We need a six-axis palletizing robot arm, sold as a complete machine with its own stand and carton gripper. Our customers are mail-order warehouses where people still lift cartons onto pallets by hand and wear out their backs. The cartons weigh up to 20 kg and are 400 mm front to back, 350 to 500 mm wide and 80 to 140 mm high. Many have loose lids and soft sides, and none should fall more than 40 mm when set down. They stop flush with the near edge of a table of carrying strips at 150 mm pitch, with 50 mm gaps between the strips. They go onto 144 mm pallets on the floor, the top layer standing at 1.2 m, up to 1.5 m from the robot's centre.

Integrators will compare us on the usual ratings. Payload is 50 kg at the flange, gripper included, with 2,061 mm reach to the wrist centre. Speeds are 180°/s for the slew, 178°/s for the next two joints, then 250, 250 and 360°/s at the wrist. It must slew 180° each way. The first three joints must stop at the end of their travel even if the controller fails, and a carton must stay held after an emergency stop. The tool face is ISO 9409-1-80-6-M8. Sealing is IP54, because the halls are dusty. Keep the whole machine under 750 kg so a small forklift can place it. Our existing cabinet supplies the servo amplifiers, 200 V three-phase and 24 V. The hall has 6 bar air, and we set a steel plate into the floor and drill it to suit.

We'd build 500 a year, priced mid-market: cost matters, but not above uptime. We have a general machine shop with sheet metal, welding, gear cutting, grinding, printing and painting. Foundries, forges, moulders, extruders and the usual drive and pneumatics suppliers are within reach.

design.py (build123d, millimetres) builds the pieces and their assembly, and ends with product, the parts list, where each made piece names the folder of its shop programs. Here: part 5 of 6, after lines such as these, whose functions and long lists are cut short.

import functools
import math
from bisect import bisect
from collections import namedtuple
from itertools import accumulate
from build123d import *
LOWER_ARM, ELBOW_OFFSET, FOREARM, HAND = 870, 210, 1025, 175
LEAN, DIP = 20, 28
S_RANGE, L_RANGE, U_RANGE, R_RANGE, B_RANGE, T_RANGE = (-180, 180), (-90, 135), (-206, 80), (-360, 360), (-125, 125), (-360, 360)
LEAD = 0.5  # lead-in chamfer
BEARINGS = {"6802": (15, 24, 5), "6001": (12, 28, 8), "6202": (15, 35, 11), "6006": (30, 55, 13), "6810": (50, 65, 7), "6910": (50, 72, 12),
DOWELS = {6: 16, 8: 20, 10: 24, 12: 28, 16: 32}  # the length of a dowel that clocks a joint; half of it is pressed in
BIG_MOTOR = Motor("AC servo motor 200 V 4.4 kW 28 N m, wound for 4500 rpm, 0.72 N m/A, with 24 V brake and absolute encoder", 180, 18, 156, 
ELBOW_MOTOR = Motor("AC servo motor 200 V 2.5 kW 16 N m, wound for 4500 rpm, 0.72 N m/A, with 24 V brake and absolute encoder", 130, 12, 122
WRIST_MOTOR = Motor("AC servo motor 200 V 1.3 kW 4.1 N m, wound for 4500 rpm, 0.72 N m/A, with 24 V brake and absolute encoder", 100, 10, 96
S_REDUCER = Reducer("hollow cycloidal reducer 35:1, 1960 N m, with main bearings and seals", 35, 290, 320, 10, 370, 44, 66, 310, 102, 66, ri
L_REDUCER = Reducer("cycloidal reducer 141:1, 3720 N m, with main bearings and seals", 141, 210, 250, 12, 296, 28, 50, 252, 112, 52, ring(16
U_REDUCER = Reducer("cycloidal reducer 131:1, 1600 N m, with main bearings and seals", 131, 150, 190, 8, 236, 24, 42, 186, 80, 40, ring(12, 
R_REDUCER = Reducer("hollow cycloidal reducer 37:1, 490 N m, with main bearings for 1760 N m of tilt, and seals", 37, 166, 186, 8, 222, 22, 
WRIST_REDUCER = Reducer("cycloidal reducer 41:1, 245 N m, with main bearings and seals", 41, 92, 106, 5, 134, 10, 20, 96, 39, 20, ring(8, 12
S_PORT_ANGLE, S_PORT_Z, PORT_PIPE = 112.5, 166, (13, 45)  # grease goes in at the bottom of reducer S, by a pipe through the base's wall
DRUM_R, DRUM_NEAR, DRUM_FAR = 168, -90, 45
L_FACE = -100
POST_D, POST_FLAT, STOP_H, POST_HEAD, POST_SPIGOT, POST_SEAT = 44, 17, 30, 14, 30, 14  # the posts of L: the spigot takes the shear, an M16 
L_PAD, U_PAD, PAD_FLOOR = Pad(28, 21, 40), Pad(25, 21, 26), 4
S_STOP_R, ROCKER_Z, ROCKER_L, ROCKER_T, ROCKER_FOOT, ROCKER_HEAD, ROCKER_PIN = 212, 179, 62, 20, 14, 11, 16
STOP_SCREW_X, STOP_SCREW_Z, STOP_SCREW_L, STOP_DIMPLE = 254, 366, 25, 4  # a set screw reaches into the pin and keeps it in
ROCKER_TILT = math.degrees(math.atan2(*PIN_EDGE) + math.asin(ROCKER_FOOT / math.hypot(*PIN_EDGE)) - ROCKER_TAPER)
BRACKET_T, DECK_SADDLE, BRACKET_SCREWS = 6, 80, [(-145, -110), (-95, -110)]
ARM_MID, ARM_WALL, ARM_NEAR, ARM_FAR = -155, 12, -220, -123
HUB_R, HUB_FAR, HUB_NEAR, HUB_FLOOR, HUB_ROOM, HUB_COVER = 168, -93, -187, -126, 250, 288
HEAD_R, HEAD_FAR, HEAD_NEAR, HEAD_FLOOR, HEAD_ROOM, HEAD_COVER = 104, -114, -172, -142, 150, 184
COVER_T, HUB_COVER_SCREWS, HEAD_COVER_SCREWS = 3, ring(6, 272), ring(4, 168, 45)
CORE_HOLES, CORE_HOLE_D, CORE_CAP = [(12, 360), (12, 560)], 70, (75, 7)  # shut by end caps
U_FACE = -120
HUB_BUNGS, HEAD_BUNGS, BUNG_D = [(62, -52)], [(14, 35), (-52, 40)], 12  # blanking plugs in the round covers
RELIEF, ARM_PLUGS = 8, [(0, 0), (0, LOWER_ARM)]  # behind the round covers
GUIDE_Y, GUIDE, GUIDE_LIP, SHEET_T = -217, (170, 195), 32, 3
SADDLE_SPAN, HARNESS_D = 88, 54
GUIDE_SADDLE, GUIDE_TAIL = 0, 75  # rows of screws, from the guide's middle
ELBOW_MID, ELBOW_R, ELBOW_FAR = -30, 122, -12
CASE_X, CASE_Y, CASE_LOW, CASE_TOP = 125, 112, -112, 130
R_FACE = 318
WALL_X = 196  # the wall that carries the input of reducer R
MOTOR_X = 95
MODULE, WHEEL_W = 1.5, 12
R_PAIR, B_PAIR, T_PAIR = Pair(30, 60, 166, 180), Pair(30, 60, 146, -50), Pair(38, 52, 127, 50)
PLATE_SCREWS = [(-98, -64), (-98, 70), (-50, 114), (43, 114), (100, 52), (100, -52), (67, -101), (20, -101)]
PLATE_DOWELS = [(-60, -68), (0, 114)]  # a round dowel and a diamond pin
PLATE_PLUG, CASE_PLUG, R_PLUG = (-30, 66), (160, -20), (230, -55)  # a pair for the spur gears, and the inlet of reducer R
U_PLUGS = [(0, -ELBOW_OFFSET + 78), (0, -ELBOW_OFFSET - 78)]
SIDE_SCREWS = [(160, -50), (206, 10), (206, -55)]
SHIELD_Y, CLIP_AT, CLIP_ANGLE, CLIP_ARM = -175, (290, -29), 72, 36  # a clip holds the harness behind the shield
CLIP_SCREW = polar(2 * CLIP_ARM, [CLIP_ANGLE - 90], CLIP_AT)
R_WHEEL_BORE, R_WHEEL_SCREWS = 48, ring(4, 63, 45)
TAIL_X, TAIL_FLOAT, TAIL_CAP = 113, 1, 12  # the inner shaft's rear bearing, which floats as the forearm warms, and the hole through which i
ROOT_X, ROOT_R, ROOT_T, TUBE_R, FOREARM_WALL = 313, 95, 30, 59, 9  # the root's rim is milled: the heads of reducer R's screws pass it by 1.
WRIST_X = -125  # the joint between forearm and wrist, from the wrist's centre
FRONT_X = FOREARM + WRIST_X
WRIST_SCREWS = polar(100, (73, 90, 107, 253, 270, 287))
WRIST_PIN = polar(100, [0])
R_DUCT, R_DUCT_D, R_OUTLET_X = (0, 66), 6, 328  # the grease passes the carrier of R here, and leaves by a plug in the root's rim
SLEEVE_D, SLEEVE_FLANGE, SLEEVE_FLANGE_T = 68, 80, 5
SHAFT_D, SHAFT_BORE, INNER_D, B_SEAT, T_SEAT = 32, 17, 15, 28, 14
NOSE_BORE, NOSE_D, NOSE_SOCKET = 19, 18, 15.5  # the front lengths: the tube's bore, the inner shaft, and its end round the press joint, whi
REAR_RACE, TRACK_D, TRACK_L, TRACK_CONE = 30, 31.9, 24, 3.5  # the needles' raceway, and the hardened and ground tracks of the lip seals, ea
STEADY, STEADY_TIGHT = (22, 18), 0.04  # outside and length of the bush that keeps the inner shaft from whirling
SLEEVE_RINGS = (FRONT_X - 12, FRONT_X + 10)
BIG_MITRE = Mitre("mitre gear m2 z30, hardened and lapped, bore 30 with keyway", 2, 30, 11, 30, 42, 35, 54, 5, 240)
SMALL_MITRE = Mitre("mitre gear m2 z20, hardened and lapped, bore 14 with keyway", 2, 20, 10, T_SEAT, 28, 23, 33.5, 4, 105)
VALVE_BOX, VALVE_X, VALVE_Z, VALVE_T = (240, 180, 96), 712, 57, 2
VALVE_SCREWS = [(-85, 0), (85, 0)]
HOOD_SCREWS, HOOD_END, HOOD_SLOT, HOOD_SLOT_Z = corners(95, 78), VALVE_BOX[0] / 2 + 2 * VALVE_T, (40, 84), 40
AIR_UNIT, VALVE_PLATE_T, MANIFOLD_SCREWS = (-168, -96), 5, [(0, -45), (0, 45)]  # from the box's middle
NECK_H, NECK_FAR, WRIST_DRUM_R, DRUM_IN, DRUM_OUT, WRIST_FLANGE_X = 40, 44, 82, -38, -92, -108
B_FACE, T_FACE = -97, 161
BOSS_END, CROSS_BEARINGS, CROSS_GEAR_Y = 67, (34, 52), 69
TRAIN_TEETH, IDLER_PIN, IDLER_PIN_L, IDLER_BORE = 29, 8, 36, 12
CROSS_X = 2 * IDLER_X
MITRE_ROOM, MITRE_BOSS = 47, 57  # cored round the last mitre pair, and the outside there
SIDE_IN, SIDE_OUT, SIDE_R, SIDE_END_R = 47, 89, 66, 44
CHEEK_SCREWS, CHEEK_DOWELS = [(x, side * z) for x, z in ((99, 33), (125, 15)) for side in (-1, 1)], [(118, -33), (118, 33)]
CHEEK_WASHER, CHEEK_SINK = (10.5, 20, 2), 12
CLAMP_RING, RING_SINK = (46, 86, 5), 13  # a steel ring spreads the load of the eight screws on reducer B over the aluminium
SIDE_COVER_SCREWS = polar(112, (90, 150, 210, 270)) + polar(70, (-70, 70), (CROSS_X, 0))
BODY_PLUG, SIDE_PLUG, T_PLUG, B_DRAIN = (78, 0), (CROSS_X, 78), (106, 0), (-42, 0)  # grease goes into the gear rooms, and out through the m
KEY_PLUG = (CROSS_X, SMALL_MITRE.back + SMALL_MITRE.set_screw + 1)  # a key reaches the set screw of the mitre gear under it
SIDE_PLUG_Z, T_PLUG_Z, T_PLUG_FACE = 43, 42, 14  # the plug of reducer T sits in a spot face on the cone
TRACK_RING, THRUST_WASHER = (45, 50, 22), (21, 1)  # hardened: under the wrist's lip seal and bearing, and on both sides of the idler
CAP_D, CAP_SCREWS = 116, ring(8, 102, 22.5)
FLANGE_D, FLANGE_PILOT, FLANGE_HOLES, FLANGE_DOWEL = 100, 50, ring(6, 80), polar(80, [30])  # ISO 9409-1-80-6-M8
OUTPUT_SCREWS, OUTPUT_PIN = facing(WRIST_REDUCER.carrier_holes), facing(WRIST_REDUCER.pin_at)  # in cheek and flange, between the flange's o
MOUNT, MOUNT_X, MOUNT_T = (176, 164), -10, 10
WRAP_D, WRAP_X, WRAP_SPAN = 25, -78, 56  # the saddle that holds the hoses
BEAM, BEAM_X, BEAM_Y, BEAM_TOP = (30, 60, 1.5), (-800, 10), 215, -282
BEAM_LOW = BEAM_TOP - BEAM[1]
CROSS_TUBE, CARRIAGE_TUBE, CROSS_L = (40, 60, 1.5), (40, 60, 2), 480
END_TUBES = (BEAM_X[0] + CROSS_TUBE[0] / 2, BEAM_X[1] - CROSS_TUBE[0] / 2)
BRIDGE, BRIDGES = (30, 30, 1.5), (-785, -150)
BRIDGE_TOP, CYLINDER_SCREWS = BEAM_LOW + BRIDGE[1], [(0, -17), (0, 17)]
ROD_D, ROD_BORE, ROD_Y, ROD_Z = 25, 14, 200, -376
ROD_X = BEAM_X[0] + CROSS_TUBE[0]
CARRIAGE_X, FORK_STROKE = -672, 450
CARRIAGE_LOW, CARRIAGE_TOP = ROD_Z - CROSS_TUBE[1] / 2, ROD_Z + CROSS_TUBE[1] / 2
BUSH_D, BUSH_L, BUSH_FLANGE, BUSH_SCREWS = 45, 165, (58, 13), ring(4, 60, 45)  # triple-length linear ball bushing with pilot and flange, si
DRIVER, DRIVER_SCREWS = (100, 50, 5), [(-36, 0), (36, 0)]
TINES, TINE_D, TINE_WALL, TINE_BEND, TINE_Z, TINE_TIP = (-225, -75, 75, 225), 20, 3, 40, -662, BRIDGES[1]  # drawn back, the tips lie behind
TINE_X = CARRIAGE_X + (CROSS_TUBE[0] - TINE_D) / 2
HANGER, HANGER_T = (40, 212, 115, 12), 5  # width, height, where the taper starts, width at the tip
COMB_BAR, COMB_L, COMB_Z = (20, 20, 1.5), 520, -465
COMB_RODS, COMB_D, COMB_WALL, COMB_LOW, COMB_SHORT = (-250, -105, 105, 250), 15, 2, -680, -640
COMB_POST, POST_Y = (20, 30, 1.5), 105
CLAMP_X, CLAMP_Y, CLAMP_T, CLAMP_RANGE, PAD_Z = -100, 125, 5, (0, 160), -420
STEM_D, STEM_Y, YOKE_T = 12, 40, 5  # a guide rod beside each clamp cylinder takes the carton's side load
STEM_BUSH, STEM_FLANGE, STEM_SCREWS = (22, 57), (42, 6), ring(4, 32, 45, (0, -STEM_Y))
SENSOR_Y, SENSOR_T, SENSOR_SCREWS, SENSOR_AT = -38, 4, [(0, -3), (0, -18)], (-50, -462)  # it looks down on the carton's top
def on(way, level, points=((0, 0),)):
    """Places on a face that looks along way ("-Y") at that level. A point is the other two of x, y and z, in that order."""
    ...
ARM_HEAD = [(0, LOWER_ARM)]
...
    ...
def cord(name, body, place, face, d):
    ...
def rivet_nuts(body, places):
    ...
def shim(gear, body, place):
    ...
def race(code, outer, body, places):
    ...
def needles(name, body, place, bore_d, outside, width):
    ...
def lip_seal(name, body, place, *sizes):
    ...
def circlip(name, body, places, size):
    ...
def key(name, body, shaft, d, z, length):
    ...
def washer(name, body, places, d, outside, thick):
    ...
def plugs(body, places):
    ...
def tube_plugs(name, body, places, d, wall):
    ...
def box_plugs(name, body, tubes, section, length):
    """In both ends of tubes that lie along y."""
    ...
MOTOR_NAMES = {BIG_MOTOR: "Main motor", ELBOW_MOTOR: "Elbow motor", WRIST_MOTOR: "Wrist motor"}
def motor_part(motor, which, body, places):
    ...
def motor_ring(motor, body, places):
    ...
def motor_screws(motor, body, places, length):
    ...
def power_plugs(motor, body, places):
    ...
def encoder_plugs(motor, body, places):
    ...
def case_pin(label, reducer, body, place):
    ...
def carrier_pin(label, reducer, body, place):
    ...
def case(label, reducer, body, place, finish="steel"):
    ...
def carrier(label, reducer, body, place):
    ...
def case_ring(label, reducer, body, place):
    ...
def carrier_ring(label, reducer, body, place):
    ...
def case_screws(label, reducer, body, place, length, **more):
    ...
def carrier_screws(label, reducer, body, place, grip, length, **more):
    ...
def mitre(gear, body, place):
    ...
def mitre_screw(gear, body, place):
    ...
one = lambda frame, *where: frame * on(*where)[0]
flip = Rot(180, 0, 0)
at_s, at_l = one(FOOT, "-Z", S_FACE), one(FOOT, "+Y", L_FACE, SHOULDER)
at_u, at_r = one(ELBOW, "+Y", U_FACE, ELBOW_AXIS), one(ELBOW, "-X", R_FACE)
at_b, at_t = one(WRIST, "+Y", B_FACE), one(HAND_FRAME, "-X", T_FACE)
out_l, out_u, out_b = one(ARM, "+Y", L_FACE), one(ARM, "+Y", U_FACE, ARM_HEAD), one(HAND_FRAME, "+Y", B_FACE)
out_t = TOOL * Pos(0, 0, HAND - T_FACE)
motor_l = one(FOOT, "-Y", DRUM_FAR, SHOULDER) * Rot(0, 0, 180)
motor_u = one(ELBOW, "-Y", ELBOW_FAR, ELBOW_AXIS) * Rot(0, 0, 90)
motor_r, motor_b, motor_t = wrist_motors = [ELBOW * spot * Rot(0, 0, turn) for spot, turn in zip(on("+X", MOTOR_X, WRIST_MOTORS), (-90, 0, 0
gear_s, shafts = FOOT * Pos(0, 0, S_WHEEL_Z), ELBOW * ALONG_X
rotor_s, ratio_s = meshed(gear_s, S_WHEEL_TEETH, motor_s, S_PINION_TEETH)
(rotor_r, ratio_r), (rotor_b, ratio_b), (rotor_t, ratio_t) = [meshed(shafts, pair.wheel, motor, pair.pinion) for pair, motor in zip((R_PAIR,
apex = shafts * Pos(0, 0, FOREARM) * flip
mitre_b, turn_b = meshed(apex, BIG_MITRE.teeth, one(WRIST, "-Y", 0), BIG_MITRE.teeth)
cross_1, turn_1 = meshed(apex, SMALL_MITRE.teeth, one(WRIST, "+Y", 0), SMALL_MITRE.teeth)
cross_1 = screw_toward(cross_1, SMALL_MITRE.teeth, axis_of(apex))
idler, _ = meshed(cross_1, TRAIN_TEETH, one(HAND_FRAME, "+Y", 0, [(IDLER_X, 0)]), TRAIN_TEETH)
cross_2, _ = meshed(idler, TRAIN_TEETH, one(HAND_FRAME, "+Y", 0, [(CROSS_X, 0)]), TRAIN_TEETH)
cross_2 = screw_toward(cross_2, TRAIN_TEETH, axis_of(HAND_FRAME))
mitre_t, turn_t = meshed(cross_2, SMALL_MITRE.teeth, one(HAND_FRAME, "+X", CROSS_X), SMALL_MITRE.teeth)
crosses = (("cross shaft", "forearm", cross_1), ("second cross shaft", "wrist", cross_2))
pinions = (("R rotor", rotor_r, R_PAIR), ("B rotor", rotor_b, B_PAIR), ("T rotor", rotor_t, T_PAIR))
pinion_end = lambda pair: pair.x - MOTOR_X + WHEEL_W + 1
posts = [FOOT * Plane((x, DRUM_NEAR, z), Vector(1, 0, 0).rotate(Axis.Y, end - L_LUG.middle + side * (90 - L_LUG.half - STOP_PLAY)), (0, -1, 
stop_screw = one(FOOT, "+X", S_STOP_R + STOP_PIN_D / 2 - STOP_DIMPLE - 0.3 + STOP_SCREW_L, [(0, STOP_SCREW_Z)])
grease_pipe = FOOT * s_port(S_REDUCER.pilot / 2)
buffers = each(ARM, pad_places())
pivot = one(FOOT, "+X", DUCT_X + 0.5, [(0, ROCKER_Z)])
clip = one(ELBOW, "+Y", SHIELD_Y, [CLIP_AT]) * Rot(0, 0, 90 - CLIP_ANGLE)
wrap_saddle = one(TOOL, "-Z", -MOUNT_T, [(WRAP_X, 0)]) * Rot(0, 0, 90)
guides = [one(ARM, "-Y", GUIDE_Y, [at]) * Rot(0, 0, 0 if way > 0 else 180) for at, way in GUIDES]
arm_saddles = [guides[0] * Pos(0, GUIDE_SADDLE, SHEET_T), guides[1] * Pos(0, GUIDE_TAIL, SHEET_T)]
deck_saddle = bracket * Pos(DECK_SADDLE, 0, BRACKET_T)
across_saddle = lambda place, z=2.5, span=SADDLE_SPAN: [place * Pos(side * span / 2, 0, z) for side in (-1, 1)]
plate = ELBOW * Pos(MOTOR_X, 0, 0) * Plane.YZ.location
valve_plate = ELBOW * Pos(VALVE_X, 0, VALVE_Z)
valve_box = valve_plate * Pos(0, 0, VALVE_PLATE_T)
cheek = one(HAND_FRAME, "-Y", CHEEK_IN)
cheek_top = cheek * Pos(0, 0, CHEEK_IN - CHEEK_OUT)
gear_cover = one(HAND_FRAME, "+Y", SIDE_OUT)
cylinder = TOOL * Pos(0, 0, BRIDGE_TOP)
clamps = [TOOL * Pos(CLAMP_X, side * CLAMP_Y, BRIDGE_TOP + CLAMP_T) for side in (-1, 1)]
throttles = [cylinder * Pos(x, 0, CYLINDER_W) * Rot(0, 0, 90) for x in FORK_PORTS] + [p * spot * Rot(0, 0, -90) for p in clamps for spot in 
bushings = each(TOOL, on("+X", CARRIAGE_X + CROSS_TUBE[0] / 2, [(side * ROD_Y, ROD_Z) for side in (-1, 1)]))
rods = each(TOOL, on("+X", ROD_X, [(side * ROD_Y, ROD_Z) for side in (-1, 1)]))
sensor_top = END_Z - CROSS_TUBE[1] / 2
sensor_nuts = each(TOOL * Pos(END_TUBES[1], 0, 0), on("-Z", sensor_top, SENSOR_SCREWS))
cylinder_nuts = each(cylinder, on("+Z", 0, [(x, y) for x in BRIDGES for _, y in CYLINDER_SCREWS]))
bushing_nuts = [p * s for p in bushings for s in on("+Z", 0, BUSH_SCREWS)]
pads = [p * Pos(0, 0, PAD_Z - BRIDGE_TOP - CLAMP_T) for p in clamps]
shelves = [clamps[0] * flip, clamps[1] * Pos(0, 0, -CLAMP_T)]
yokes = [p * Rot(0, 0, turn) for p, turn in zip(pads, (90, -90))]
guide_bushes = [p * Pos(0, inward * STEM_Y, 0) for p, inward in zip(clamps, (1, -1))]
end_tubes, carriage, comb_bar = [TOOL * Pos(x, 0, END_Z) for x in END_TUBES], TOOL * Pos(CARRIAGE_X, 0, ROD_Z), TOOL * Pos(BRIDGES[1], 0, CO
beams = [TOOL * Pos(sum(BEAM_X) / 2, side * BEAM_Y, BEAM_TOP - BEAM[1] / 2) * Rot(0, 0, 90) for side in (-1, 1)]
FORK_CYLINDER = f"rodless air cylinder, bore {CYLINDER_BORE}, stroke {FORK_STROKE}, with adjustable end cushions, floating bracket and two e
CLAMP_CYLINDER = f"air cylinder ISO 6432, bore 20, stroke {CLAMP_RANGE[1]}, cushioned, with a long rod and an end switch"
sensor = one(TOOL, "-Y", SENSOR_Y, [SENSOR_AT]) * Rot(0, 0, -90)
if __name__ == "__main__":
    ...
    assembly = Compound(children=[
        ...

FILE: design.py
        # axis L
        *case("Reducer L", L_REDUCER, "turret", at_l),  # Reducer L case
        *case_ring("Reducer L", L_REDUCER, "turret", at_l),  # Reducer L case O-ring
        *case_screws("Reducer L", L_REDUCER, "turret", at_l, 45),  # Reducer L case screw
        *carrier("Reducer L", L_REDUCER, "lower arm", out_l),  # Reducer L carrier
        *carrier_ring("Reducer L", L_REDUCER, "lower arm", out_l),  # Reducer L face O-ring
        *case_pin("Reducer L", L_REDUCER, "turret", at_l),  # Reducer L case pin
        *carrier_pin("Reducer L", L_REDUCER, "lower arm", out_l),  # Reducer L carrier pin
        *bought("Reducer L input", "L rotor", make_input_gear(BIG_MOTOR, L_REDUCER, DRUM_FAR - L_FACE), motor_l, L_REDUCER.name, L_REDUCER.grams[2]),  # Reducer L input
        *screws("Input L screw", "L rotor", motor_l * Pos(0, 0, BIG_MOTOR.reach + 20), 10, 40),  # Input L screw
        *made("Stop post", "turret", posts, "steel C45", WHITE),  # Stop post
        *screws("Post screw", "turret", [p * Pos(0, 0, POST_HEAD) for p in posts], 16, 50),  # Post screw
        *made("Stop pin", "turret", FOOT * Pos(S_STOP_R, 0, 0), STRONG, WHITE),  # Stop pin
        *screws("Stop pin screw", "turret", stop_screw, 8, STOP_SCREW_L, "ISO4026"),  # Stop pin screw
        *made("Lower arm", "lower arm", ARM, "ductile iron", WHITE),  # Lower arm
        *carrier_screws("Reducer L", L_REDUCER, "lower arm", out_l, L_FACE - HUB_FLOOR, 55),  # Reducer L carrier screw
        *made("Stop pad", "lower arm", buffers[:2], MILD, "blackened steel"),  # Stop pad
        *made("Elbow stop pad", "lower arm", buffers[2:], MILD, "blackened steel"),  # Elbow stop pad
        *screws("Stop pad screw", "lower arm", [p * Pos(0, 0, PAD_FLOOR) for p in buffers], 8, 12, "ISO7380"),  # Stop pad screw
        *bought("Core cap", "lower arm", make_ring(0, *CORE_CAP), each(ARM, on("+Y", ARM_FAR + LEAD - CORE_CAP[1] - 2, CORE_HOLES)), "rubber-covered end cap {} x {}".format(*CORE_CAP), 0, WHITE, "rubber NBR"),  # Core cap
        *made("Shoulder cover", "lower arm", one(ARM, "-Y", HUB_NEAR), "aluminium 5052-H32", WHITE),  # Shoulder cover
        *made("Elbow cover", "lower arm", one(ARM, "-Y", HEAD_NEAR, ARM_HEAD), "aluminium 5052-H32", WHITE),  # Elbow cover
        *screws("Cover screw", "lower arm", each(ARM, on("-Y", HUB_NEAR - COVER_T, HUB_COVER_SCREWS)) + each(ARM * Pos(0, 0, LOWER_ARM), on("-Y", HEAD_NEAR - COVER_T, HEAD_COVER_SCREWS)), 5, 10, "ISO7380"),  # Cover screw
        *bought("Cover bung", "lower arm", make_bung(), each(ARM, on("-Y", HUB_NEAR - COVER_T, HUB_BUNGS)) + each(ARM * Pos(0, 0, LOWER_ARM), on("-Y", HEAD_NEAR - COVER_T, HEAD_BUNGS)), f"blanking plug for a {BUNG_D} mm hole in {COVER_T} mm sheet", 0, "grey plastic", "LDPE"),  # Cover bung
        *made("Harness guide", "lower arm", guides, MILD, BLACK),  # Harness guide
        *screws("Guide screw", "lower arm", across_saddle(guides[0] * Pos(0, GUIDE_TAIL, 0), SHEET_T) + across_saddle(guides[1], SHEET_T), 6, 12, "ISO7380"),  # Guide screw
        *[c for body, at in (("turret", deck_saddle), ("lower arm", arm_saddles)) for c in bought("Saddle", body, make_saddle(), at, f"two-hole pipe saddle, {HARNESS_D} mm", 0, BRIGHT)],  # Saddle
        *screws("Deck saddle screw", "turret", across_saddle(deck_saddle), 6, 10),  # Deck saddle screw
        *screws("Arm saddle screw", "lower arm", [s for p in arm_saddles for s in across_saddle(p)], 6, 16),  # Arm saddle screw
        # axis U
        *carrier("Reducer U", U_REDUCER, "lower arm", out_u),  # Reducer U carrier
        *carrier_ring("Reducer U", U_REDUCER, "lower arm", out_u),  # Reducer U face O-ring
        *carrier_screws("Reducer U", U_REDUCER, "lower arm", out_u, U_FACE - HEAD_FLOOR, 45),  # Reducer U carrier screw
        *case("Reducer U", U_REDUCER, "elbow", at_u, WHITE),  # Reducer U case
        *case_ring("Reducer U", U_REDUCER, "elbow", at_u),  # Reducer U case O-ring
        *case_pin("Reducer U", U_REDUCER, "elbow", at_u),  # Reducer U case pin
        *carrier_pin("Reducer U", U_REDUCER, "lower arm", out_u),  # Reducer U carrier pin
        *case_screws("Reducer U", U_REDUCER, "elbow", at_u, 35, finish=WHITE),  # Reducer U case screw
        *made("Elbow housing", "elbow", ELBOW, ALLOY, WHITE),  # Elbow housing
        *motor_part(ELBOW_MOTOR, "stator", "elbow", motor_u),  # Elbow motor stator
        *motor_part(ELBOW_MOTOR, "brake", "elbow", motor_u),  # Elbow motor brake
        *motor_part(ELBOW_MOTOR, "encoder", "elbow", motor_u),  # Elbow motor encoder
        *motor_part(ELBOW_MOTOR, "rotor", "U rotor", motor_u),  # Elbow motor rotor
        *motor_ring(ELBOW_MOTOR, "elbow", [motor_u]),  # Elbow motor O-ring
        *motor_screws(ELBOW_MOTOR, "elbow", [motor_u], 25),  # Elbow motor screw
        *power_plugs(ELBOW_MOTOR, "elbow", [motor_u]),  # Power plug M40
        *encoder_plugs(ELBOW_MOTOR, "elbow", [motor_u]),  # Encoder plug
        *bought("Reducer U input", "U rotor", make_input_gear(ELBOW_MOTOR, U_REDUCER, ELBOW_FAR - U_FACE), motor_u, U_REDUCER.name, U_REDUCER.grams[2]),  # Reducer U input
        *screws("Input U screw", "U rotor", motor_u * Pos(0, 0, ELBOW_MOTOR.reach + 16), 8, 30),  # Input U screw
        *plugs("lower arm", [one(ARM, "-Y", floor, [at]) for at, floor in zip(ARM_PLUGS, ARM_PLUG_FACES)]),  # Grease plug
        *plugs("elbow", each(ELBOW, on("+Y", ELBOW_FAR, U_PLUGS) + on("+Y", CASE_Y + 2, [CASE_PLUG, R_PLUG]) + on("-X", MOTOR_X, [PLATE_PLUG]))),  # Grease plug
        *made("Elbow bracket", "elbow", ELBOW * Plane((0, -CASE_Y, 0), (0, 0, -1), (0, -1, 0)).location, MILD, BLACK),  # Elbow bracket
        *made("Elbow shield", "elbow", one(ELBOW, "-Y", SHIELD_Y), MILD, BLACK),  # Elbow shield
        *screws("Elbow bracket screw", "elbow", each(ELBOW, on("-Y", -CASE_Y - BRACKET_T, SIDE_SCREWS)), 6, 16, "ISO7380"),  # Elbow bracket screw
        *bought("Harness clip", "elbow", make_harness_clip(), clip, f"P-clip DIN 3016, {HARNESS_D} x 20", 0, "blackened steel"),  # Harness clip
        *screws("Clip screw", "elbow", one(ELBOW, "-Y", SHIELD_Y - BRACKET_T, CLIP_SCREW), 6, 16, "ISO7380", finish="blackened steel"),  # Clip screw
        *put("Clip nut", "elbow", make_nut(6, 10, 5.2), clip * Pos(CLIP_ARM, 0, 1.5), {"bought": "ISO4032 M6"}),  # Clip nut
        # the three wrist motors and their spur pairs
        *made("Motor plate", "elbow", plate, "aluminium 6061-T6", WHITE),  # Motor plate
        *cord("Plate seal", "elbow", plate * Pos(0, 0, CASE_X - MOTOR_X), PLATE_GLAND, 2),  # Plate seal
        *dowels("Plate dowel", "elbow", each(ELBOW, on("-X", CASE_X + DOWELS[6] / 2, PLATE_DOWELS[:1])), 6, DOWELS[6]),  # Plate dowel
        *second_pin("Plate pin", "elbow", *each(ELBOW, on("-X", CASE_X, PLATE_DOWELS)), 6),  # Plate pin
        *screws("Plate screw", "elbow", each(plate, on("-Z", 9, PLATE_SCREWS)), 8, 35),  # Plate screw
        *motor_part(WRIST_MOTOR, "stator", "elbow", wrist_motors),  # Wrist motor stator
        *motor_part(WRIST_MOTOR, "brake", "elbow", wrist_motors),  # Wrist motor brake
        *motor_part(WRIST_MOTOR, "encoder", "elbow", wrist_motors),  # Wrist motor encoder
        *[c for body, rotor, _ in pinions for c in motor_part(WRIST_MOTOR, "rotor", body, rotor)],  # Wrist motor rotor
        *motor_ring(WRIST_MOTOR, "elbow", wrist_motors),  # Wrist motor O-ring
        *motor_screws(WRIST_MOTOR, "elbow", wrist_motors, 20),  # Wrist motor screw
        *power_plugs(WRIST_MOTOR, "elbow", wrist_motors),  # Power plug M23
        *encoder_plugs(WRIST_MOTOR, "elbow", wrist_motors),  # Encoder plug
        *made("Pinion R", "R rotor", rotor_r, TEMPERED, "steel"),  # Pinion R
        *made("Pinion B", "B rotor", rotor_b, TEMPERED, "steel"),  # Pinion B
        *made("Pinion T", "T rotor", rotor_t, TEMPERED, "steel"),  # Pinion T
        *[c for body, rotor, pair in pinions for c in washer("Pinion washer", body, rotor * Pos(0, 0, pinion_end(pair)), 6, 28, 2)],  # Pinion washer
        *screws("Pinion R screw", "R rotor", rotor_r * Pos(0, 0, pinion_end(R_PAIR) + 2), 6, 55),  # Pinion R screw
        *screws("Pinion B screw", "B rotor", rotor_b * Pos(0, 0, pinion_end(B_PAIR) + 2), 6, 35),  # Pinion B screw
        *screws("Pinion T screw", "T rotor", rotor_t * Pos(0, 0, pinion_end(T_PAIR) + 2), 6, 16),  # Pinion T screw
        # axis R
        *case("Reducer R", R_REDUCER, "elbow", at_r, WHITE),  # Reducer R case
        *case_ring("Reducer R", R_REDUCER, "elbow", at_r),  # Reducer R case O-ring
        *case_screws("Reducer R", R_REDUCER, "elbow", at_r, 30, finish=WHITE),  # Reducer R case screw
        *carrier("Reducer R", R_REDUCER, "forearm", at_r),  # Reducer R carrier
        *carrier_ring("Reducer R", R_REDUCER, "forearm", at_r),  # Reducer R face O-ring
        *case_pin("Reducer R", R_REDUCER, "elbow", at_r),  # Reducer R case pin
        *carrier_pin("Reducer R", R_REDUCER, "forearm", at_r),  # Reducer R carrier pin
        *screws("Reducer R carrier screw", "forearm", each(at_r, on("+Z", R_REDUCER.length - 11, R_REDUCER.carrier_holes)), 10, 70),  # Reducer R carrier screw
        *bought("Reducer R input", "R gear", make_input_r(), shafts, R_REDUCER.name, R_REDUCER.grams[2]),  # Reducer R input
        *race("6910", False, "R gear", shafts * Pos(0, 0, WALL_X)),  # Bearing 6910 inner ring
        *race("6910", True, "elbow", shafts * Pos(0, 0, WALL_X)),  # Bearing 6910 outer ring
        *made("Wheel R", "R gear", shafts * Pos(0, 0, R_PAIR.x), TEMPERED, "steel"),  # Wheel R
        *screws("Wheel R screw", "R gear", each(shafts, on("-Z", R_PAIR.x + 5, R_WHEEL_SCREWS)), 5, 16),  # Wheel R screw
        *needles("Rear needle bearing", "R gear", shafts * Pos(0, 0, R_PAIR.x), REAR_RACE, 37, 12),  # Rear needle bearing
        *made("Forearm", "forearm", ELBOW, ALLOY, WHITE),  # Forearm
        *plugs("forearm", each(ELBOW, on("+Z", ROOT_R - 0.2, [(R_OUTLET_X, 0)]))),  # Grease plug
        *lip_seal("Shaft seal", "forearm", [shafts * Pos(0, 0, R_FACE + 7) * flip, shafts * Pos(0, 0, NOSE_SEAL)], SHAFT_D, 47, 7),  # Shaft seal
        # the two shafts in the forearm
        *made("Nose sleeve", "forearm", shafts, "aluminium 6061-T6", "aluminium"),  # Nose sleeve
        *o_ring("Sleeve O-ring", "forearm", each(shafts, [Pos(0, 0, x) for x in SLEEVE_RINGS]), SLEEVE_D - 3, 2),  # Sleeve O-ring
        *race("6006", False, "tube shaft", shafts * Pos(0, 0, NOSE_BEARING)),  # Bearing 6006 inner ring
        *race("6006", True, "forearm", shafts * Pos(0, 0, NOSE_BEARING)),  # Bearing 6006 outer ring
        *circlip("Nose circlip", "forearm", shafts * Pos(0, 0, NOSE_BEARING + BEARINGS["6006"][2]), "bore 55"),  # Nose circlip
        *made("Tube shaft", "tube shaft", shafts, CASE_STEEL, "steel"),  # Tube shaft
        *made("Tube nose", "tube shaft", shafts, TEMPERED, "steel"),  # Tube nose
        *circlip("Tube circlip", "tube shaft", shafts * Pos(0, 0, NOSE_BEARING - 1.5), "shaft 30"),  # Tube circlip

        *bought("Steady bush", "tube shaft", make_ring(NOSE_D, STEADY[0] + STEADY_TIGHT, STEADY[1]), shafts * Pos(0, 0, STEADY_X), f"sintered bronze bush {NOSE_D} x {STEADY[0]} x {STEADY[1]}", 15, "bronze", "sintered bronze"),  # Steady bush
        *shim(BIG_MITRE, "tube shaft", apex),  # Large shim
        *key("Wheel B key", "tube shaft", shafts, *SHAFT_KEYS[0]),  # Wheel B key
        *key("Large mitre key", "tube shaft", shafts, *SHAFT_KEYS[1]),  # Large mitre key
        *made("Wheel B", "tube shaft", shafts * Pos(0, 0, B_PAIR.x), TEMPERED, "steel"),  # Wheel B
        *circlip("Wheel B circlip", "tube shaft", shafts * Pos(0, 0, B_PAIR.x - 1.5), "shaft 28"),  # Wheel B circlip
        *race("6802", False, "inner shaft", shafts * Pos(0, 0, FRONT_BEARING)),  # Bearing 6802 inner ring
        *race("6802", True, "tube shaft", shafts * Pos(0, 0, FRONT_BEARING)),  # Bearing 6802 outer ring
        *mitre(BIG_MITRE, "tube shaft", apex), *mitre(BIG_MITRE, "B input", mitre_b),  # Large mitre gear
        *mitre_screw(BIG_MITRE, "tube shaft", apex), *mitre_screw(BIG_MITRE, "B input", mitre_b),  # Set screw M5
        *made("Inner shaft", "inner shaft", shafts, TEMPERED, "steel"),  # Inner shaft
        *made("Inner nose", "inner shaft", shafts, TEMPERED, "steel"),  # Inner nose
        *[c for body, at in (("inner shaft", apex), ("cross shaft", cross_1), ("second cross shaft", cross_2)) for c in shim(SMALL_MITRE, body, at)],  # Small shim
        *key("Wheel T key", "inner shaft", shafts, *INNER_KEYS[0]),  # Wheel T key
        *key("Small mitre key", "inner shaft", shafts, *INNER_KEYS[1]), *[c for body, _, at in crosses for c in key("Small mitre key", body, at, *CROSS_KEYS[0])],  # Small mitre key
        *made("Wheel T", "inner shaft", shafts * Pos(0, 0, T_PAIR.x), TEMPERED, "steel"),  # Wheel T
        *race("6001", False, "inner shaft", shafts * Pos(0, 0, TAIL_X)),  # Bearing 6001 inner ring
        *race("6001", True, "elbow", shafts * Pos(0, 0, TAIL_X)),  # Bearing 6001 outer ring
        *circlip("Tail circlip", "elbow", shafts * Pos(0, 0, TAIL_X + BEARINGS["6001"][2] + TAIL_FLOAT), "bore 28"),  # Tail circlip
        *washer("Tail washer", "inner shaft", shafts * Pos(0, 0, TAIL_X) * flip, 5, 15, 1.5),  # Tail washer
        *screws("Tail screw", "inner shaft", shafts * Pos(0, 0, TAIL_X - 1.5) * flip, 5, 8),  # Tail screw
        *bought("Tail cap", "elbow", make_ring(0, TAIL_CAP, 4), plate * Pos(0, 0, 1), f"end cap {TAIL_CAP} x 4", 0, "black rubber", "rubber NBR"),  # Tail cap
        *[c for body, at in (("inner shaft", apex), ("cross shaft", cross_1), ("second cross shaft", cross_2), ("T input", mitre_t)) for c in mitre(SMALL_MITRE, body, at)],  # Small mitre gear
        *[c for body, at in (("inner shaft", apex), ("cross shaft", cross_1), ("second cross shaft", cross_2), ("T input", mitre_t)) for c in mitre_screw(SMALL_MITRE, body, at)],  # Set screw M4
        # axis B
        *made("Wrist housing", "forearm", WRIST, ALLOY, WHITE),  # Wrist housing
        *screws("Wrist screw", "forearm", each(WRIST, on("+X", WRIST_X + 10, WRIST_SCREWS)), 8, 25, finish=WHITE),  # Wrist screw
        *dowels("Wrist dowel", "forearm", each(ELBOW, on("+X", FRONT_X - DOWELS[8] / 2, WRIST_PIN)), 8, DOWELS[8]),  # Wrist dowel
        *plugs("forearm", each(WRIST, on("+X", NECK_H) + on("-Z", -NECK_H, [B_DRAIN]))),  # Grease plug
        *case("Wrist reducer", WRIST_REDUCER, "forearm", at_b), *case("Wrist reducer", WRIST_REDUCER, "wrist", at_t, WHITE),  # Wrist reducer case
        *case_ring("Wrist reducer", WRIST_REDUCER, "forearm", at_b), *case_ring("Wrist reducer", WRIST_REDUCER, "wrist", at_t),  # Wrist reducer case O-ring
        *case_screws("Wrist reducer", WRIST_REDUCER, "forearm", at_b, 20), *case_screws("Wrist reducer", WRIST_REDUCER, "wrist", at_t, 20),  # Wrist reducer case screw
        *carrier("Wrist reducer", WRIST_REDUCER, "wrist", out_b), *carrier("Wrist reducer", WRIST_REDUCER, "tool", out_t),  # Wrist reducer carrier
        *carrier_ring("Wrist reducer", WRIST_REDUCER, "wrist", out_b), *carrier_ring("Wrist reducer", WRIST_REDUCER, "tool", out_t),  # Wrist reducer face O-ring
        *case_pin("Wrist reducer", WRIST_REDUCER, "forearm", at_b), *case_pin("Wrist reducer", WRIST_REDUCER, "wrist", at_t),  # Wrist reducer case pin
        *carrier_pin("Wrist reducer", WRIST_REDUCER, "wrist", out_b), *carrier_pin("Wrist reducer", WRIST_REDUCER, "tool", out_t),  # Wrist reducer carrier pin
        *bought("Reducer B input", "B input", make_wrist_input(BIG_MITRE, -B_FACE), mitre_b * Pos(0, 0, -B_FACE) * flip, WRIST_REDUCER.name, WRIST_REDUCER.grams[2]),  # Reducer B input
        *made("Wrist body", "wrist", HAND_FRAME, ALLOY, WHITE),  # Wrist body
        *plugs("wrist", each(HAND_FRAME, on("-X", 0.3 - SIDE_R, [BODY_PLUG]) + on("+Z", SIDE_PLUG_Z, [SIDE_PLUG]) + on("+Z", MITRE_BOSS / 2 - 0.5, [KEY_PLUG]) + on("-Z", -T_PLUG_Z, [T_PLUG]))),  # Grease plug
        *plugs("wrist", out_b * flip), *plugs("tool", out_t * flip), *plugs("base", grease_pipe * Pos(0, 0, PORT_PIPE[1])),  # Grease plug
        *bought("Track ring", "forearm", make_track_ring(), one(WRIST, "+Y", NECK_FAR + 1), "inner ring IR {} x {} x {}, hardened and plunge-ground".format(*TRACK_RING), 0, "steel", "bearing steel 100Cr6"),  # Track ring
        *race("6810", False, "forearm", one(WRIST, "+Y", BOSS_END - 10)),  # Bearing 6810 inner ring
        *race("6810", True, "wrist", one(WRIST, "+Y", BOSS_END - 10)),  # Bearing 6810 outer ring
        *lip_seal("Wrist seal", "wrist", one(WRIST, "+Y", BOSS_END - 17), 50, 62, 6),  # Wrist seal
        *made("Wrist cheek", "wrist", cheek, "aluminium 6061-T6", WHITE),  # Wrist cheek
        *hard_pins("Cheek dowel", "wrist", each(cheek, on("+Z", -DOWELS[10] / 2, CHEEK_DOWELS)), 10, DOWELS[10]),  # Cheek dowel
        *made("Clamp ring", "wrist", cheek_top * Pos(0, 0, -RING_SINK), TEMPERED, "blackened steel"),  # Clamp ring
        *screws("Cheek carrier screw", "wrist", each(cheek_top, on("+Z", CLAMP_RING[2] - RING_SINK, OUTPUT_SCREWS)), 8, 30),  # Cheek carrier screw
        *bought("Cheek washer", "wrist", make_ring(*CHEEK_WASHER), each(cheek_top, on("+Z", -CHEEK_SINK, CHEEK_SCREWS)), "hardened washer 300 HV, {} x {} x {}".format(*CHEEK_WASHER), 0, BRIGHT),  # Cheek washer
        *screws("Cheek screw", "wrist", each(cheek_top, on("+Z", CHEEK_WASHER[2] - CHEEK_SINK, CHEEK_SCREWS)), 10, 40, finish=WHITE),  # Cheek screw
        *made("Wrist cap", "wrist", cheek_top, "aluminium 6061-T6", WHITE),  # Wrist cap
        *screws("Cap screw", "wrist", each(cheek_top, on("+Z", 3, CAP_SCREWS)), 4, 10, "ISO7380"),  # Cap screw
        # axis T
        *[c for body, _, at in crosses for c in made("Cross shaft", body, at, TEMPERED, "steel")],  # Cross shaft
        *[c for body, _, at in crosses for c in race("6202", False, body, [at * Pos(0, 0, y) for y in CROSS_BEARINGS])],  # Bearing 6202 inner ring
        *[c for _, body, at in crosses for c in race("6202", True, body, [at * Pos(0, 0, y) for y in CROSS_BEARINGS])],  # Bearing 6202 outer ring
        *[c for _, body, at in crosses for c in made("Bearing spacer", body, at * Pos(0, 0, CROSS_BEARINGS[0] + BEARINGS["6202"][2]), "steel C45", "steel")],  # Bearing spacer
        *[c for _, body, at in crosses for c in circlip("Cross circlip", body, at * Pos(0, 0, CROSS_BEARINGS[1] + 11), "bore 35")],  # Cross circlip
        *[c for body, _, at in crosses for c in key("Wrist gear key", body, at, *CROSS_KEYS[1])],  # Wrist gear key
        *[c for body, _, at in crosses for c in made("Wrist gear", body, at * Pos(0, 0, CROSS_GEAR_Y), TEMPERED, "steel")],  # Wrist gear
        *[c for body, _, at in crosses for c in washer("Wrist gear washer", body, at * Pos(0, 0, CROSS_GEAR_Y + WHEEL_W), 4, 20, 1.5)],  # Wrist gear washer
        *[c for body, _, at in crosses for c in screws("Wrist gear screw", body, at * Pos(0, 0, CROSS_GEAR_Y + WHEEL_W + 1.5), 4, 10)],  # Wrist gear screw
        *hard_pins("Idler pin", "wrist", idler * Pos(0, 0, SIDE_OUT - 0.2 - IDLER_PIN_L), IDLER_PIN, IDLER_PIN_L),  # Idler pin
        *bought("Thrust washer", "wrist", make_ring(IDLER_PIN + 0.1, *THRUST_WASHER), [idler * Pos(0, 0, y) for y in (BOSS_END, SIDE_OUT - THRUST_WASHER[1])], "hardened thrust washer AS 0821", 0, "steel", "bearing steel 100Cr6"),  # Thrust washer
        *made("Idler", "idler", idler * Pos(0, 0, CROSS_GEAR_Y), TEMPERED, "steel"),  # Idler
        *needles("Idler bearing", "idler", idler * Pos(0, 0, CROSS_GEAR_Y + 1), IDLER_PIN, IDLER_BORE, 10),  # Idler bearing
        *cord("Cover seal", "wrist", gear_cover, COVER_GLAND, 2),  # Cover seal
        *made("Gear cover", "wrist", gear_cover, "aluminium 5052-H32", WHITE),  # Gear cover
        *screws("Gear cover screw", "wrist", each(HAND_FRAME, on("+Y", SIDE_OUT + COVER_T, SIDE_COVER_SCREWS)), 4, 10, "ISO7380"),  # Gear cover screw
        *bought("Reducer T input", "T input", make_wrist_input(SMALL_MITRE, T_FACE - CROSS_X), mitre_t * Pos(0, 0, T_FACE - CROSS_X) * flip, WRIST_REDUCER.name, WRIST_REDUCER.grams[2]),  # Reducer T input
        *made("Tool flange", "tool", TOOL * flip, "steel C45", "nickel"),  # Tool flange
        *screws("Flange screw", "tool", each(TOOL * flip, on("+Z", -8.5, OUTPUT_SCREWS)), 8, 20),  # Flange screw
        # valve box
        *made("Valve plate", "forearm", valve_plate, MILD, WHITE),  # Valve plate
        *made("Valve tray", "forearm", valve_box * Rot(0, 0, 90), "aluminium 5052-H32", "#bcbfba paint"),  # Valve tray
        *put("Clinch nut", "forearm", make_clinch_nut(), each(valve_box, on("-Z", VALVE_BOX[2] - 2 * VALVE_T, HOOD_SCREWS)), {"bought": "CLINCH M4"}),  # Clinch nut
        *screws("Tray screw", "forearm", each(valve_box, on("+Z", VALVE_T, VALVE_SCREWS)), 6, 16),  # Tray screw
        *bought("Valve manifold", "forearm", make_manifold(), valve_box * Pos(0, 0, VALVE_T), "valve manifold IP65: a two-channel safety exhaust valve with soft start, and three 5/3 solenoid valves, 24 V 1 W, with M8 sensor sockets", 850, "aluminium", "aluminium"),  # Valve manifold
        *screws("Manifold screw", "forearm", each(valve_box, on("-Z", 0, MANIFOLD_SCREWS)), 4, 10),  # Manifold screw
        *made("Valve hood", "forearm", valve_box * Pos(0, 0, VALVE_BOX[2]) * flip, "aluminium 5052-H32", "#bcbfba paint"),  # Valve hood
        *bought("Grommet", "forearm", make_grommet((-20, 10), (20, 11)), one(valve_box, "-X", -HOOD_END, [(0, HOOD_SLOT_Z)]), "oblong membrane grommet 84 x 40, for 2 mm sheet and two cables", 0, "black rubber", "rubber EPDM"),  # Grommet
        *bought("Wrap grommet", "forearm", make_grommet((0, WRAP_D - 1)), one(valve_box, "+X", HOOD_END, [(0, HOOD_SLOT_Z)]), "oblong membrane grommet 84 x 40, for 2 mm sheet and one conduit", 0, "black rubber", "rubber EPDM"),  # Wrap grommet
        *screws("Hood screw", "forearm", each(valve_box, on("+Z", VALVE_BOX[2], HOOD_SCREWS)), 4, 8, "ISO7380"),  # Hood screw
        *bought("Air unit", "forearm", make_air_unit(), valve_plate * Pos(*AIR_UNIT, 0), "air filter regulator, set to 5 bar, panel thread M30x1.5, with bowl guard", 230, "#d8c916 plastic", "PC"),  # Air unit
        *bought("Air unit nut", "forearm", make_panel_nut(30, 36), valve_box * Pos(*AIR_UNIT, 0), "lock nut M30x1.5", 0, BRIGHT),  # Air unit nut
        # gripper
        *made("Mount plate", "tool", TOOL * flip, MILD, ORANGE),  # Mount plate
        *made("Pilot", "tool", TOOL, "steel C45", "blackened steel"),  # Pilot
        *dowels("Tool dowel", "tool", each(TOOL * flip, on("+Z", -10, FLANGE_DOWEL)), 8, 18),  # Tool dowel
        *screws("Tool screw", "tool", each(TOOL, on("-Z", -MOUNT_T, FLANGE_HOLES)), 8, 20),  # Tool screw
        *bought("Wrap saddle", "tool", make_saddle(WRAP_D, WRAP_SPAN), wrap_saddle, f"two-hole pipe saddle, {WRAP_D} mm", 0, BRIGHT),  # Wrap saddle
        *screws("Wrap saddle screw", "tool", across_saddle(wrap_saddle, span=WRAP_SPAN), 6, 12),  # Wrap saddle screw
        *made("Long strut", "tool", each(TOOL, strut_places(0)), MILD, ORANGE),  # Long strut
        *made("Rear strut", "tool", each(TOOL, strut_places(1)), MILD, ORANGE),  # Rear strut
        *made("Middle strut", "tool", each(TOOL, strut_places(2)), MILD, ORANGE),  # Middle strut
        *made("Front strut", "tool", each(TOOL, strut_places(3)), MILD, ORANGE),  # Front strut
        *made("Beam", "tool", beams, MILD, ORANGE),  # Beam
        *box_plugs("Beam plug", "tool", beams, BEAM, BEAM_X[1] - BEAM_X[0]),  # Beam plug
        *made("Rear tube", "tool", end_tubes[0], MILD, ORANGE),  # Rear tube
        *made("Front tube", "tool", end_tubes[1], MILD, ORANGE),  # Front tube
        *box_plugs("Tube plug", "tool", end_tubes, CROSS_TUBE, CROSS_L),  # Tube plug
        *made("Bridge", "tool", [TOOL * Pos(x, 0, BRIDGE_TOP - BRIDGE[1] / 2) for x in BRIDGES], MILD, ORANGE),  # Bridge
        *made("Comb post", "tool", [TOOL * Pos(BRIDGES[1], side * POST_Y, (BEAM_LOW + COMB_Z + COMB_BAR[1] / 2) / 2) * Rot(90, 0, 0) for side in (-1, 1)], MILD, ORANGE),  # Comb post
        *made("Comb bar", "tool", comb_bar, MILD, ORANGE),  # Comb bar
        *box_plugs("Bar plug", "tool", [comb_bar], COMB_BAR, COMB_L),  # Bar plug
        *made("Comb rod", "tool", [TOOL * Pos(BRIDGES[1], y, COMB_LOW) for y in COMB_RODS], STRONG, ORANGE),  # Comb rod
        *made("Short comb rod", "tool", TOOL * Pos(BRIDGES[1], 0, COMB_SHORT), STRONG, ORANGE),  # Short comb rod
        *tube_plugs("Comb plug", "tool", each(TOOL, on("-Z", COMB_LOW, [(BRIDGES[1], y) for y in COMB_RODS]) + on("-Z", COMB_SHORT, [(BRIDGES[1], 0)])), COMB_D, COMB_WALL),  # Comb plug
        *made("Clamp shelf", "tool", shelves, MILD, ORANGE),  # Clamp shelf
        *made("Guide rod", "tool", rods, "hardened shaft steel", "chrome"),  # Guide rod
        *tube_plugs("Rod plug", "tool", [p * Pos(0, 0, BEAM_X[1] - ROD_X) for p in rods], ROD_D, (ROD_D - ROD_BORE) / 2),  # Rod plug
        *screws("Rod screw", "tool", [p * Pos(0, 0, -CROSS_TUBE[2]) * flip for p in rods], 16, 20),  # Rod screw
        *rivet_nuts("tool", cylinder_nuts + sensor_nuts), *rivet_nuts("fork", bushing_nuts),  # Rivet nut
        *bought("Fork cylinder", "tool", make_fork_cylinder(), cylinder, FORK_CYLINDER, 1500, "aluminium", "aluminium"),  # Fork cylinder
        *screws("Cylinder screw", "tool", [p * Pos(0, 0, CYLINDER_W) for p in cylinder_nuts], 5, 55),  # Cylinder screw
        *bought("Fork slider", "fork", make_fork_slider(), cylinder * Pos(CARRIAGE_X, 0, 0), FORK_CYLINDER, 260, "aluminium", "aluminium"),  # Fork slider
        *bought("Floating bracket", "fork", make_floating_bracket(), cylinder * Pos(CARRIAGE_X, 0, 0), FORK_CYLINDER, 120, "aluminium", "aluminium"),  # Floating bracket
        *made("Carriage", "fork", carriage, MILD, ORANGE),  # Carriage
        *box_plugs("Carriage plug", "fork", [carriage], CARRIAGE_TUBE, CROSS_L),  # Carriage plug
        *made("Driver plate", "fork", TOOL * Pos(CARRIAGE_X, 0, CARRIAGE_TOP), MILD, ORANGE),  # Driver plate
        *screws("Driver screw", "fork", each(TOOL * Pos(CARRIAGE_X, 0, 0), on("-Z", CARRIAGE_TOP, DRIVER_SCREWS)), 6, 16),  # Driver screw
        *made("Hanger", "fork", [one(TOOL, "-Y", y + HANGER_T / 2, [(TINE_X - TINE_D / 2, CARRIAGE_LOW)]) for y in TINES], MILD, ORANGE),  # Hanger
        *made("Tine", "fork", [TOOL * Pos(TINE_X, y, CARRIAGE_LOW) for y in TINES], STRONG, BRIGHT),  # Tine
        *tube_plugs("Tine plug", "fork", each(TOOL, on("+X", TINE_TIP, [(y, TINE_Z) for y in TINES])), TINE_D, TINE_WALL),  # Tine plug
        *bought("Linear bushing", "fork", make_bushing(), bushings, f"triple-length linear ball bushing with pilot and flange, {ROD_D} x {BUSH_D} x {BUSH_L}, 150 N m static", 1100, "steel"),  # Linear bushing
        *screws("Bushing screw", "fork", [p * Pos(0, 0, BUSH_FLANGE[1]) for p in bushing_nuts], 5, 25),  # Bushing screw
        *bought("Clamp cylinder", "tool", make_clamp_cylinder(), clamps, CLAMP_CYLINDER, 220, "stainless steel"),  # Clamp cylinder
        *bought("Cylinder nut", "tool", make_panel_nut(22, 32), [p * Pos(0, 0, -CLAMP_T) * flip for p in clamps], "lock nut M22x1.5", 0, BRIGHT),  # Cylinder nut
        *bought("Speed controller", "tool", make_speed_controller(), throttles, "meter-out speed controller with pilot-operated check valve, G1/8, for 8 mm hose", 30, "nickel", "brass"),  # Speed controller
        *[c for k, p in enumerate(clamps, 1) for c in bought("Clamp rod", f"clamp {k}", make_clamp_rod(), p, CLAMP_CYLINDER, 130, "chrome")],  # Clamp rod
        *[c for k, p in enumerate(pads, 1) for c in put("Pad nut", f"clamp {k}", make_nut(8, 13, 4), p * Pos(0, 0, YOKE_T), {"bought": "ISO4035 M8"})],  # Pad nut
        *[c for k, p in enumerate(pads, 1) for c in bought("Clamp pad", f"clamp {k}", make_clamp_pad(), p, "thrust pad 50 x 20, M8, with rubber face", 60, "#9db7d4 plastic", "PA6")],  # Clamp pad
        *bought("Clamp bush", "tool", make_clamp_bush(), guide_bushes, "long flanged plain bearing, {} x {} x {}, aluminium with a polymer liner".format(STEM_D, *STEM_BUSH), 45, "aluminium", "aluminium"),  # Clamp bush
        *screws("Clamp bush screw", "tool", [p * s for p in guide_bushes for s in on("+Z", STEM_FLANGE[1], [(x, y + STEM_Y) for x, y in STEM_SCREWS])], 4, 12),  # Clamp bush screw
        *[c for k, p in enumerate(yokes, 1) for c in made("Clamp yoke", f"clamp {k}", p, MILD, BRIGHT)],  # Clamp yoke
        *[c for k, p in enumerate(yokes, 1) for c in made("Clamp guide", f"clamp {k}", p * Pos(STEM_Y, 0, YOKE_T), "hardened shaft steel", "chrome")],  # Clamp guide
        *[c for k, p in enumerate(yokes, 1) for c in screws("Yoke screw", f"clamp {k}", p * Pos(STEM_Y, 0, 0) * flip, 6, 16)],  # Yoke screw
        *made("Sensor bracket", "tool", TOOL * Plane((END_TUBES[1], 0, sensor_top), (0, -1, 0), (0, 0, -1)).location, "aluminium 5052-H32", "#6d7890 paint"),  # Sensor bracket
        *screws("Sensor bracket screw", "tool", [p * Pos(0, 0, SENSOR_T) for p in sensor_nuts], 5, 14),  # Sensor bracket screw
        *bought("Carton sensor", "tool", make_sensor(), sensor, "photoelectric sensor 24 V, diffuse, with background suppression set to 130 mm, and M8 plug", 20, "black plastic", "ABS"),  # Carton sensor
        *screws("Sensor screw", "tool", each(TOOL, on("-Y", SENSOR_Y - 11, SENSOR_HOLES)), 3, 16),  # Sensor screw
    ])

    # ============================================================ product
    def copies(*names):
        """A piece's name stands for all its copies."""
        return [c for name in names for c in ([f"{name}-{k + 1}" for k in range(len(COPIES[name]))] if name in COPIES else [name])]

    def some(name, first, last):
        return [f"{name}-{k}" for k in range(first, last + 1)]

    def first(*names):
        return {"put": copies(*names)}

    def fit(way, travel, *names):
        return {"put": copies(*names), "from": way, "travel": travel}

    def radially(place, travel, *names):
        """Keys and set screws, each along its own z."""
        return fit(axis_of(place), travel, *names)

    def built(name, way, travel, *steps):
        """A group that is built aside and then fitted."""
        return [{"group": name, "steps": list(steps)}, fit(way, travel, f"@{name}")]

    def motor_unit(motor, k):
        return [f"{MOTOR_NAMES[motor]} {which}-{k}" for which in ("stator", "rotor", "brake", "encoder")]

    def bearing(code, k=1):
        return [f"Bearing {code} {which} ring-{k}" for which in ("inner", "outer")]

    def reducer_steps(label, place, k=1):
        return [first(f"{label} case-{k}", f"{label} carrier-{k}"), fit(axis_of(place), 120, f"{label} case O-ring-{k}"), fit(-axis_of(place), 20, f"{label} face O-ring-{k}")]

    def shim_step(k, place):
        return fit(-axis_of(place), 40, f"Small shim-{k}")

    def mitre_steps(gear, place, k, screw):
        name = "Large" if gear == BIG_MITRE else "Small"
        return [fit(-axis_of(place), 40, f"{name} mitre gear-{k}"), radially(place * set_screw_place(gear), 30, f"Set screw M{gear.set_screw}-{screw}")]

    def cross_group(k, place):
        return built(f"cross shaft {k}", FAR, 120, first(f"Cross shaft-{k}"), fit(NEAR, 50, *bearing("6202", 2 * k - 1)), fit(FAR, 50, f"Bearing spacer-{k}"), fit(FAR, 50, *bearing("6202", 2 * k)),
                     shim_step(k + 1, place), fit(axis_of(place, (1, 0, 0)), 20, f"Small mitre key-{k + 1}", f"Wrist gear key-{k}"))

    def plug_steps(motor, place, power, encoder):
        return [radially(place * mouth, 12, name) for mouth, name in zip(socket_places(motor), (f"Power plug M{motor.socket}-{power}", f"Encoder plug-{encoder}"))]

    def hinge(name, on_body, moves, place, span=None, pose=0):
        return {"name": name, "type": "hinge", "on": on_body, "moves": moves, "at": place.position, "axis": axis_of(place), **({"range": [a - pose for a in span]} if span else {})}

    def couple(follows, drive, ratio, *between, **more):
        return {"follows": follows, "drive": drive, "ratio": ratio, "between": list(between), **more}

    def drive(joint, motor, k, rated, peak, speed, **more):
        return {"joint": joint, "by": motor_unit(motor, k)[:2], "rated": rated, "peak": peak, "speed": speed, "brake": True, **more}

    def joined(how, a, *others):
        return [[a, b, how] for b in copies(*others)]

    UP, DOWN, NEAR, FAR, FRONT, REAR = (Vector(v) for v in ((0, 0, 1), (0, 0, -1), (0, -1, 0), (0, 1, 0), (1, 0, 0), (-1, 0, 0)))
    ALONG, ABOVE = axis_of(ELBOW, (1, 0, 0)), axis_of(ELBOW)
    STRUT_NAMES = ("Long strut", "Rear strut", "Middle strut", "Front strut")

    joints = [
        hinge("S", "base", "turret", FOOT, S_RANGE),
        hinge("L", "turret", "lower arm", at_l, L_RANGE, LEAN),
        hinge("U", "lower arm", "elbow", at_u, U_RANGE, DIP - LEAN),
        hinge("R", "elbow", "forearm", shafts, R_RANGE),
        hinge("B", "forearm", "wrist", at_b, B_RANGE, 90 - DIP),
        hinge("T", "wrist", "tool", TOOL * flip, T_RANGE),
        {**hinge("rocker", "base", "rocker", pivot, (0, 2 * ROCKER_TILT)), "holds_by": "load"},
        {"name": "fork", "type": "slide", "on": "tool", "moves": "fork", "at": rods[0].position, "axis": FRONT, "range": [0, FORK_STROKE]},
        *[{"name": f"clamp {k}", "type": "slide", "on": "tool", "moves": f"clamp {k}", "at": p.position, "axis": DOWN, "range": list(CLAMP_RANGE)} for k, p in enumerate(clamps, 1)],
        *[hinge(body, on_body, body, place) for body, on_body, place in (
            ("S gear", "turret", gear_s), ("S rotor", "turret", rotor_s), ("L rotor", "turret", motor_l), ("U rotor", "elbow", motor_u), ("R gear", "elbow", shafts), ("R rotor", "elbow", rotor_r),
            ("B input", "forearm", mitre_b), ("tube shaft", "forearm", shafts), ("B rotor", "elbow", rotor_b), ("T input", "wrist", mitre_t), ("second cross shaft", "wrist", cross_2), ("idler", "wrist", idler),
            ("cross shaft", "forearm", cross_1), ("inner shaft", "forearm", shafts), ("T rotor", "elbow", rotor_t))],
    ]
    couples = [
        couple("S gear", "S", S_REDUCER.ratio, "Reducer S input-1", "Reducer S carrier-1", unit=True),
        couple("S rotor", "S gear", ratio_s, "Pinion S-1", "Centre gear-1"),
        couple("L rotor", "L", -L_REDUCER.ratio, "Reducer L input-1", "Reducer L carrier-1", unit=True),
        couple("U rotor", "U", U_REDUCER.ratio, "Reducer U input-1", "Reducer U carrier-1", unit=True),
        couple("R gear", "R", R_REDUCER.ratio, "Reducer R input-1", "Reducer R carrier-1", unit=True),
        couple("R rotor", "R gear", ratio_r, "Pinion R-1", "Wheel R-1"),
        couple("B input", "B", -WRIST_REDUCER.ratio, "Reducer B input-1", "Wrist reducer carrier-1", unit=True),
        couple("tube shaft", "B input", -1 / turn_b, "Large mitre gear-1", "Large mitre gear-2"),
        couple("B rotor", "tube shaft", ratio_b, "Pinion B-1", "Wheel B-1"),
        couple("T input", "T", WRIST_REDUCER.ratio, "Reducer T input-1", "Wrist reducer carrier-2", unit=True),
        couple("second cross shaft", "T input", 1 / turn_t, "Small mitre gear-3", "Small mitre gear-4"),
        couple("idler", "second cross shaft", -1, "Idler-1", "Wrist gear-2"),
        couple("cross shaft", "idler", -1, "Wrist gear-1", "Idler-1"),
        couple("inner shaft", "cross shaft", -1 / turn_1, "Small mitre gear-1", "Small mitre gear-2"),
        couple("T rotor", "inner shaft", ratio_t, "Pinion T-1", "Wheel T-1"),
    ]
    # Ratios in all: S 128, L 141, U 131, R 74, B 82, T 56. Each rating is the lesser of the reducer's and of what its motor gives through the gearing.
    drives = [
        drive("S", BIG_MOTOR, 1, 1960, 4900, 180),
        drive("L", BIG_MOTOR, 2, 3400, 8500, 178),
        drive("U", ELBOW_MOTOR, 1, 1600, 4000, 178),
        drive("R", WRIST_MOTOR, 1, 250, 660, 250),
        drive("B", WRIST_MOTOR, 2, 245, 610, 250, **{"with": "R"}),
        drive("T", WRIST_MOTOR, 3, 180, 460, 360, **{"with": "B"}),  # and with R
        {"joint": "fork", "by": ["Fork cylinder-1", "Fork slider-1"], "rated": 210, "peak": 245, "speed": 600},  # at 5 bar
        *[{"joint": f"clamp {k}", "by": [f"Clamp cylinder-{k}", f"Clamp rod-{k}"], "rated": 140, "peak": 157, "speed": 300} for k in (1, 2)],
    ]
    joins = [
        *[j for plate_copy in ("Pedestal foot-1", "Pedestal top-1") for j in joined("weld", plate_copy, "Pedestal channel", "Pedestal front", "Pedestal web")],
        *joined("press", "Pedestal top-1", "Foot dowel", "Foot pin"),
        *joined("press", "Base-1", "Rocker pin", "Reducer S case pin"),
        *joined("glue", "Connector box-1", "Type plate"),
        *joined("press", "Cable tube-1", "Tube cap"),
        *joined("snap", "Cell holder-1", "Encoder cell"),
        *joined("press", "Turret-1", "Tube seal", "Reducer S carrier pin", "Reducer L case pin"),
        *joined("glue", "Turret-1", "Bearing 6816 outer ring"),  # retaining compound on these, which no press could reach but through the balls
        *joined("glue", "Elbow housing-1", "Bearing 6910 outer ring"),
        *joined("glue", "Tube nose-1", "Bearing 6802 outer ring"),
        *joined("glue", "Wrist housing-1", "Track ring"),
        *[[shaft, hub, "glue"] for shaft, hub in zip(("Inner nose-1", "Cross shaft-1", "Cross shaft-2", "Reducer T input-1", "Cross shaft-1", "Cross shaft-2", "Inner shaft-1"), copies("Small mitre gear", "Wrist gear", "Wheel T"))],  # keyed, and bonded against play
        *joined("press", "Track ring-1", "Bearing 6810 inner ring"),
        *joined("press", "Wrist housing-1", "Wrist reducer case pin-1"),
        *joined("press", "Wrist cheek-1", "Wrist reducer carrier pin-1"),
        *joined("press", "Tool flange-1", "Wrist reducer carrier pin-2"),
        *joined("press", "Reducer S input-1", "Bearing 6816 inner ring"),

        *joined("press", "Lower arm-1", "Reducer L carrier pin", "Reducer U carrier pin", "Core cap"),
        *joined("weld", "Elbow bracket-1", "Elbow shield"),
        *joined("press", "Elbow housing-1", "Plate dowel", "Plate pin", "Reducer U case pin", "Reducer R case pin"),
        *joined("press", "Reducer R input-1", "Bearing 6910 inner ring", "Rear needle bearing"),
        *joined("press", "Motor plate-1", "Tail cap"),
        *joined("press", "Forearm-1", "Shaft seal-1", "Reducer R carrier pin", "Wrist dowel"),
        *joined("press", "Nose sleeve-1", "Shaft seal-2"),
        *joined("press", "Tube nose-1", "Tube shaft", "Steady bush", "Bearing 6006 inner ring"),
        *joined("press", "Inner nose-1", "Inner shaft", "Bearing 6802 inner ring"),
        *joined("press", "Wrist body-1", "Bearing 6810 outer ring", "Wrist seal", "Idler pin", "Cheek dowel", "Wrist reducer case pin-2"),
        *[j for k in (1, 2) for j in joined("press", f"Cross shaft-{k}", *some("Bearing 6202 inner ring", 2 * k - 1, 2 * k))],
        *joined("press", "Idler-1", "Idler bearing"),
        *joined("snap", "Valve hood-1", "Grommet", "Wrap grommet"),
        *[[cover, bung, "snap"] for cover, bung in zip(copies("Shoulder cover") + copies("Elbow cover") * len(HEAD_BUNGS), copies("Cover bung"))],
        *joined("press", "Valve tray-1", "Clinch nut"),
        *[j for tube, *span in (("Bridge-1", 1, 2), ("Bridge-2", 3, 4), ("Front tube-1", 5, 6), ("Carriage-1", 7, 14)) for j in joined("crimp", tube, *some("Rivet nut", *span))],
        *joined("press", "Mount plate-1", "Pilot", "Tool dowel"),
        *joined("weld", "Mount plate-1", *STRUT_NAMES),
        *[j for k in (1, 2) for j in joined("weld", f"Beam-{k}", *[f"{name}-{k}" for name in STRUT_NAMES], "Rear tube", "Front tube", "Bridge")],
        *joined("weld", "Bridge-2", "Comb post", "Clamp shelf"),
        *joined("weld", "Comb bar-1", "Comb post", "Comb rod", "Short comb rod"),
        *joined("press", "Rear tube-1", "Tube plug-1", "Tube plug-3"),
        *joined("press", "Front tube-1", "Tube plug-2", "Tube plug-4"),
        *[j for k in (1, 2) for j in joined("press", f"Beam-{k}", f"Beam plug-{k}", f"Beam plug-{k + 2}")],
        *joined("press", "Comb bar-1", "Bar plug"),
        *joined("press", "Carriage-1", "Carriage plug"),
        *[[tube, plug, "press"] for tubes, ends in ((("Comb rod", "Short comb rod"), "Comb plug"), (("Tine",), "Tine plug"), (("Guide rod",), "Rod plug")) for tube, plug in zip(copies(*tubes), copies(ends))],
        *joined("weld", "Carriage-1", "Driver plate", "Hanger", "Tine"),
        *[[f"Hanger-{k}", f"Tine-{k}", "weld"] for k in range(1, len(TINES) + 1)],
    ]
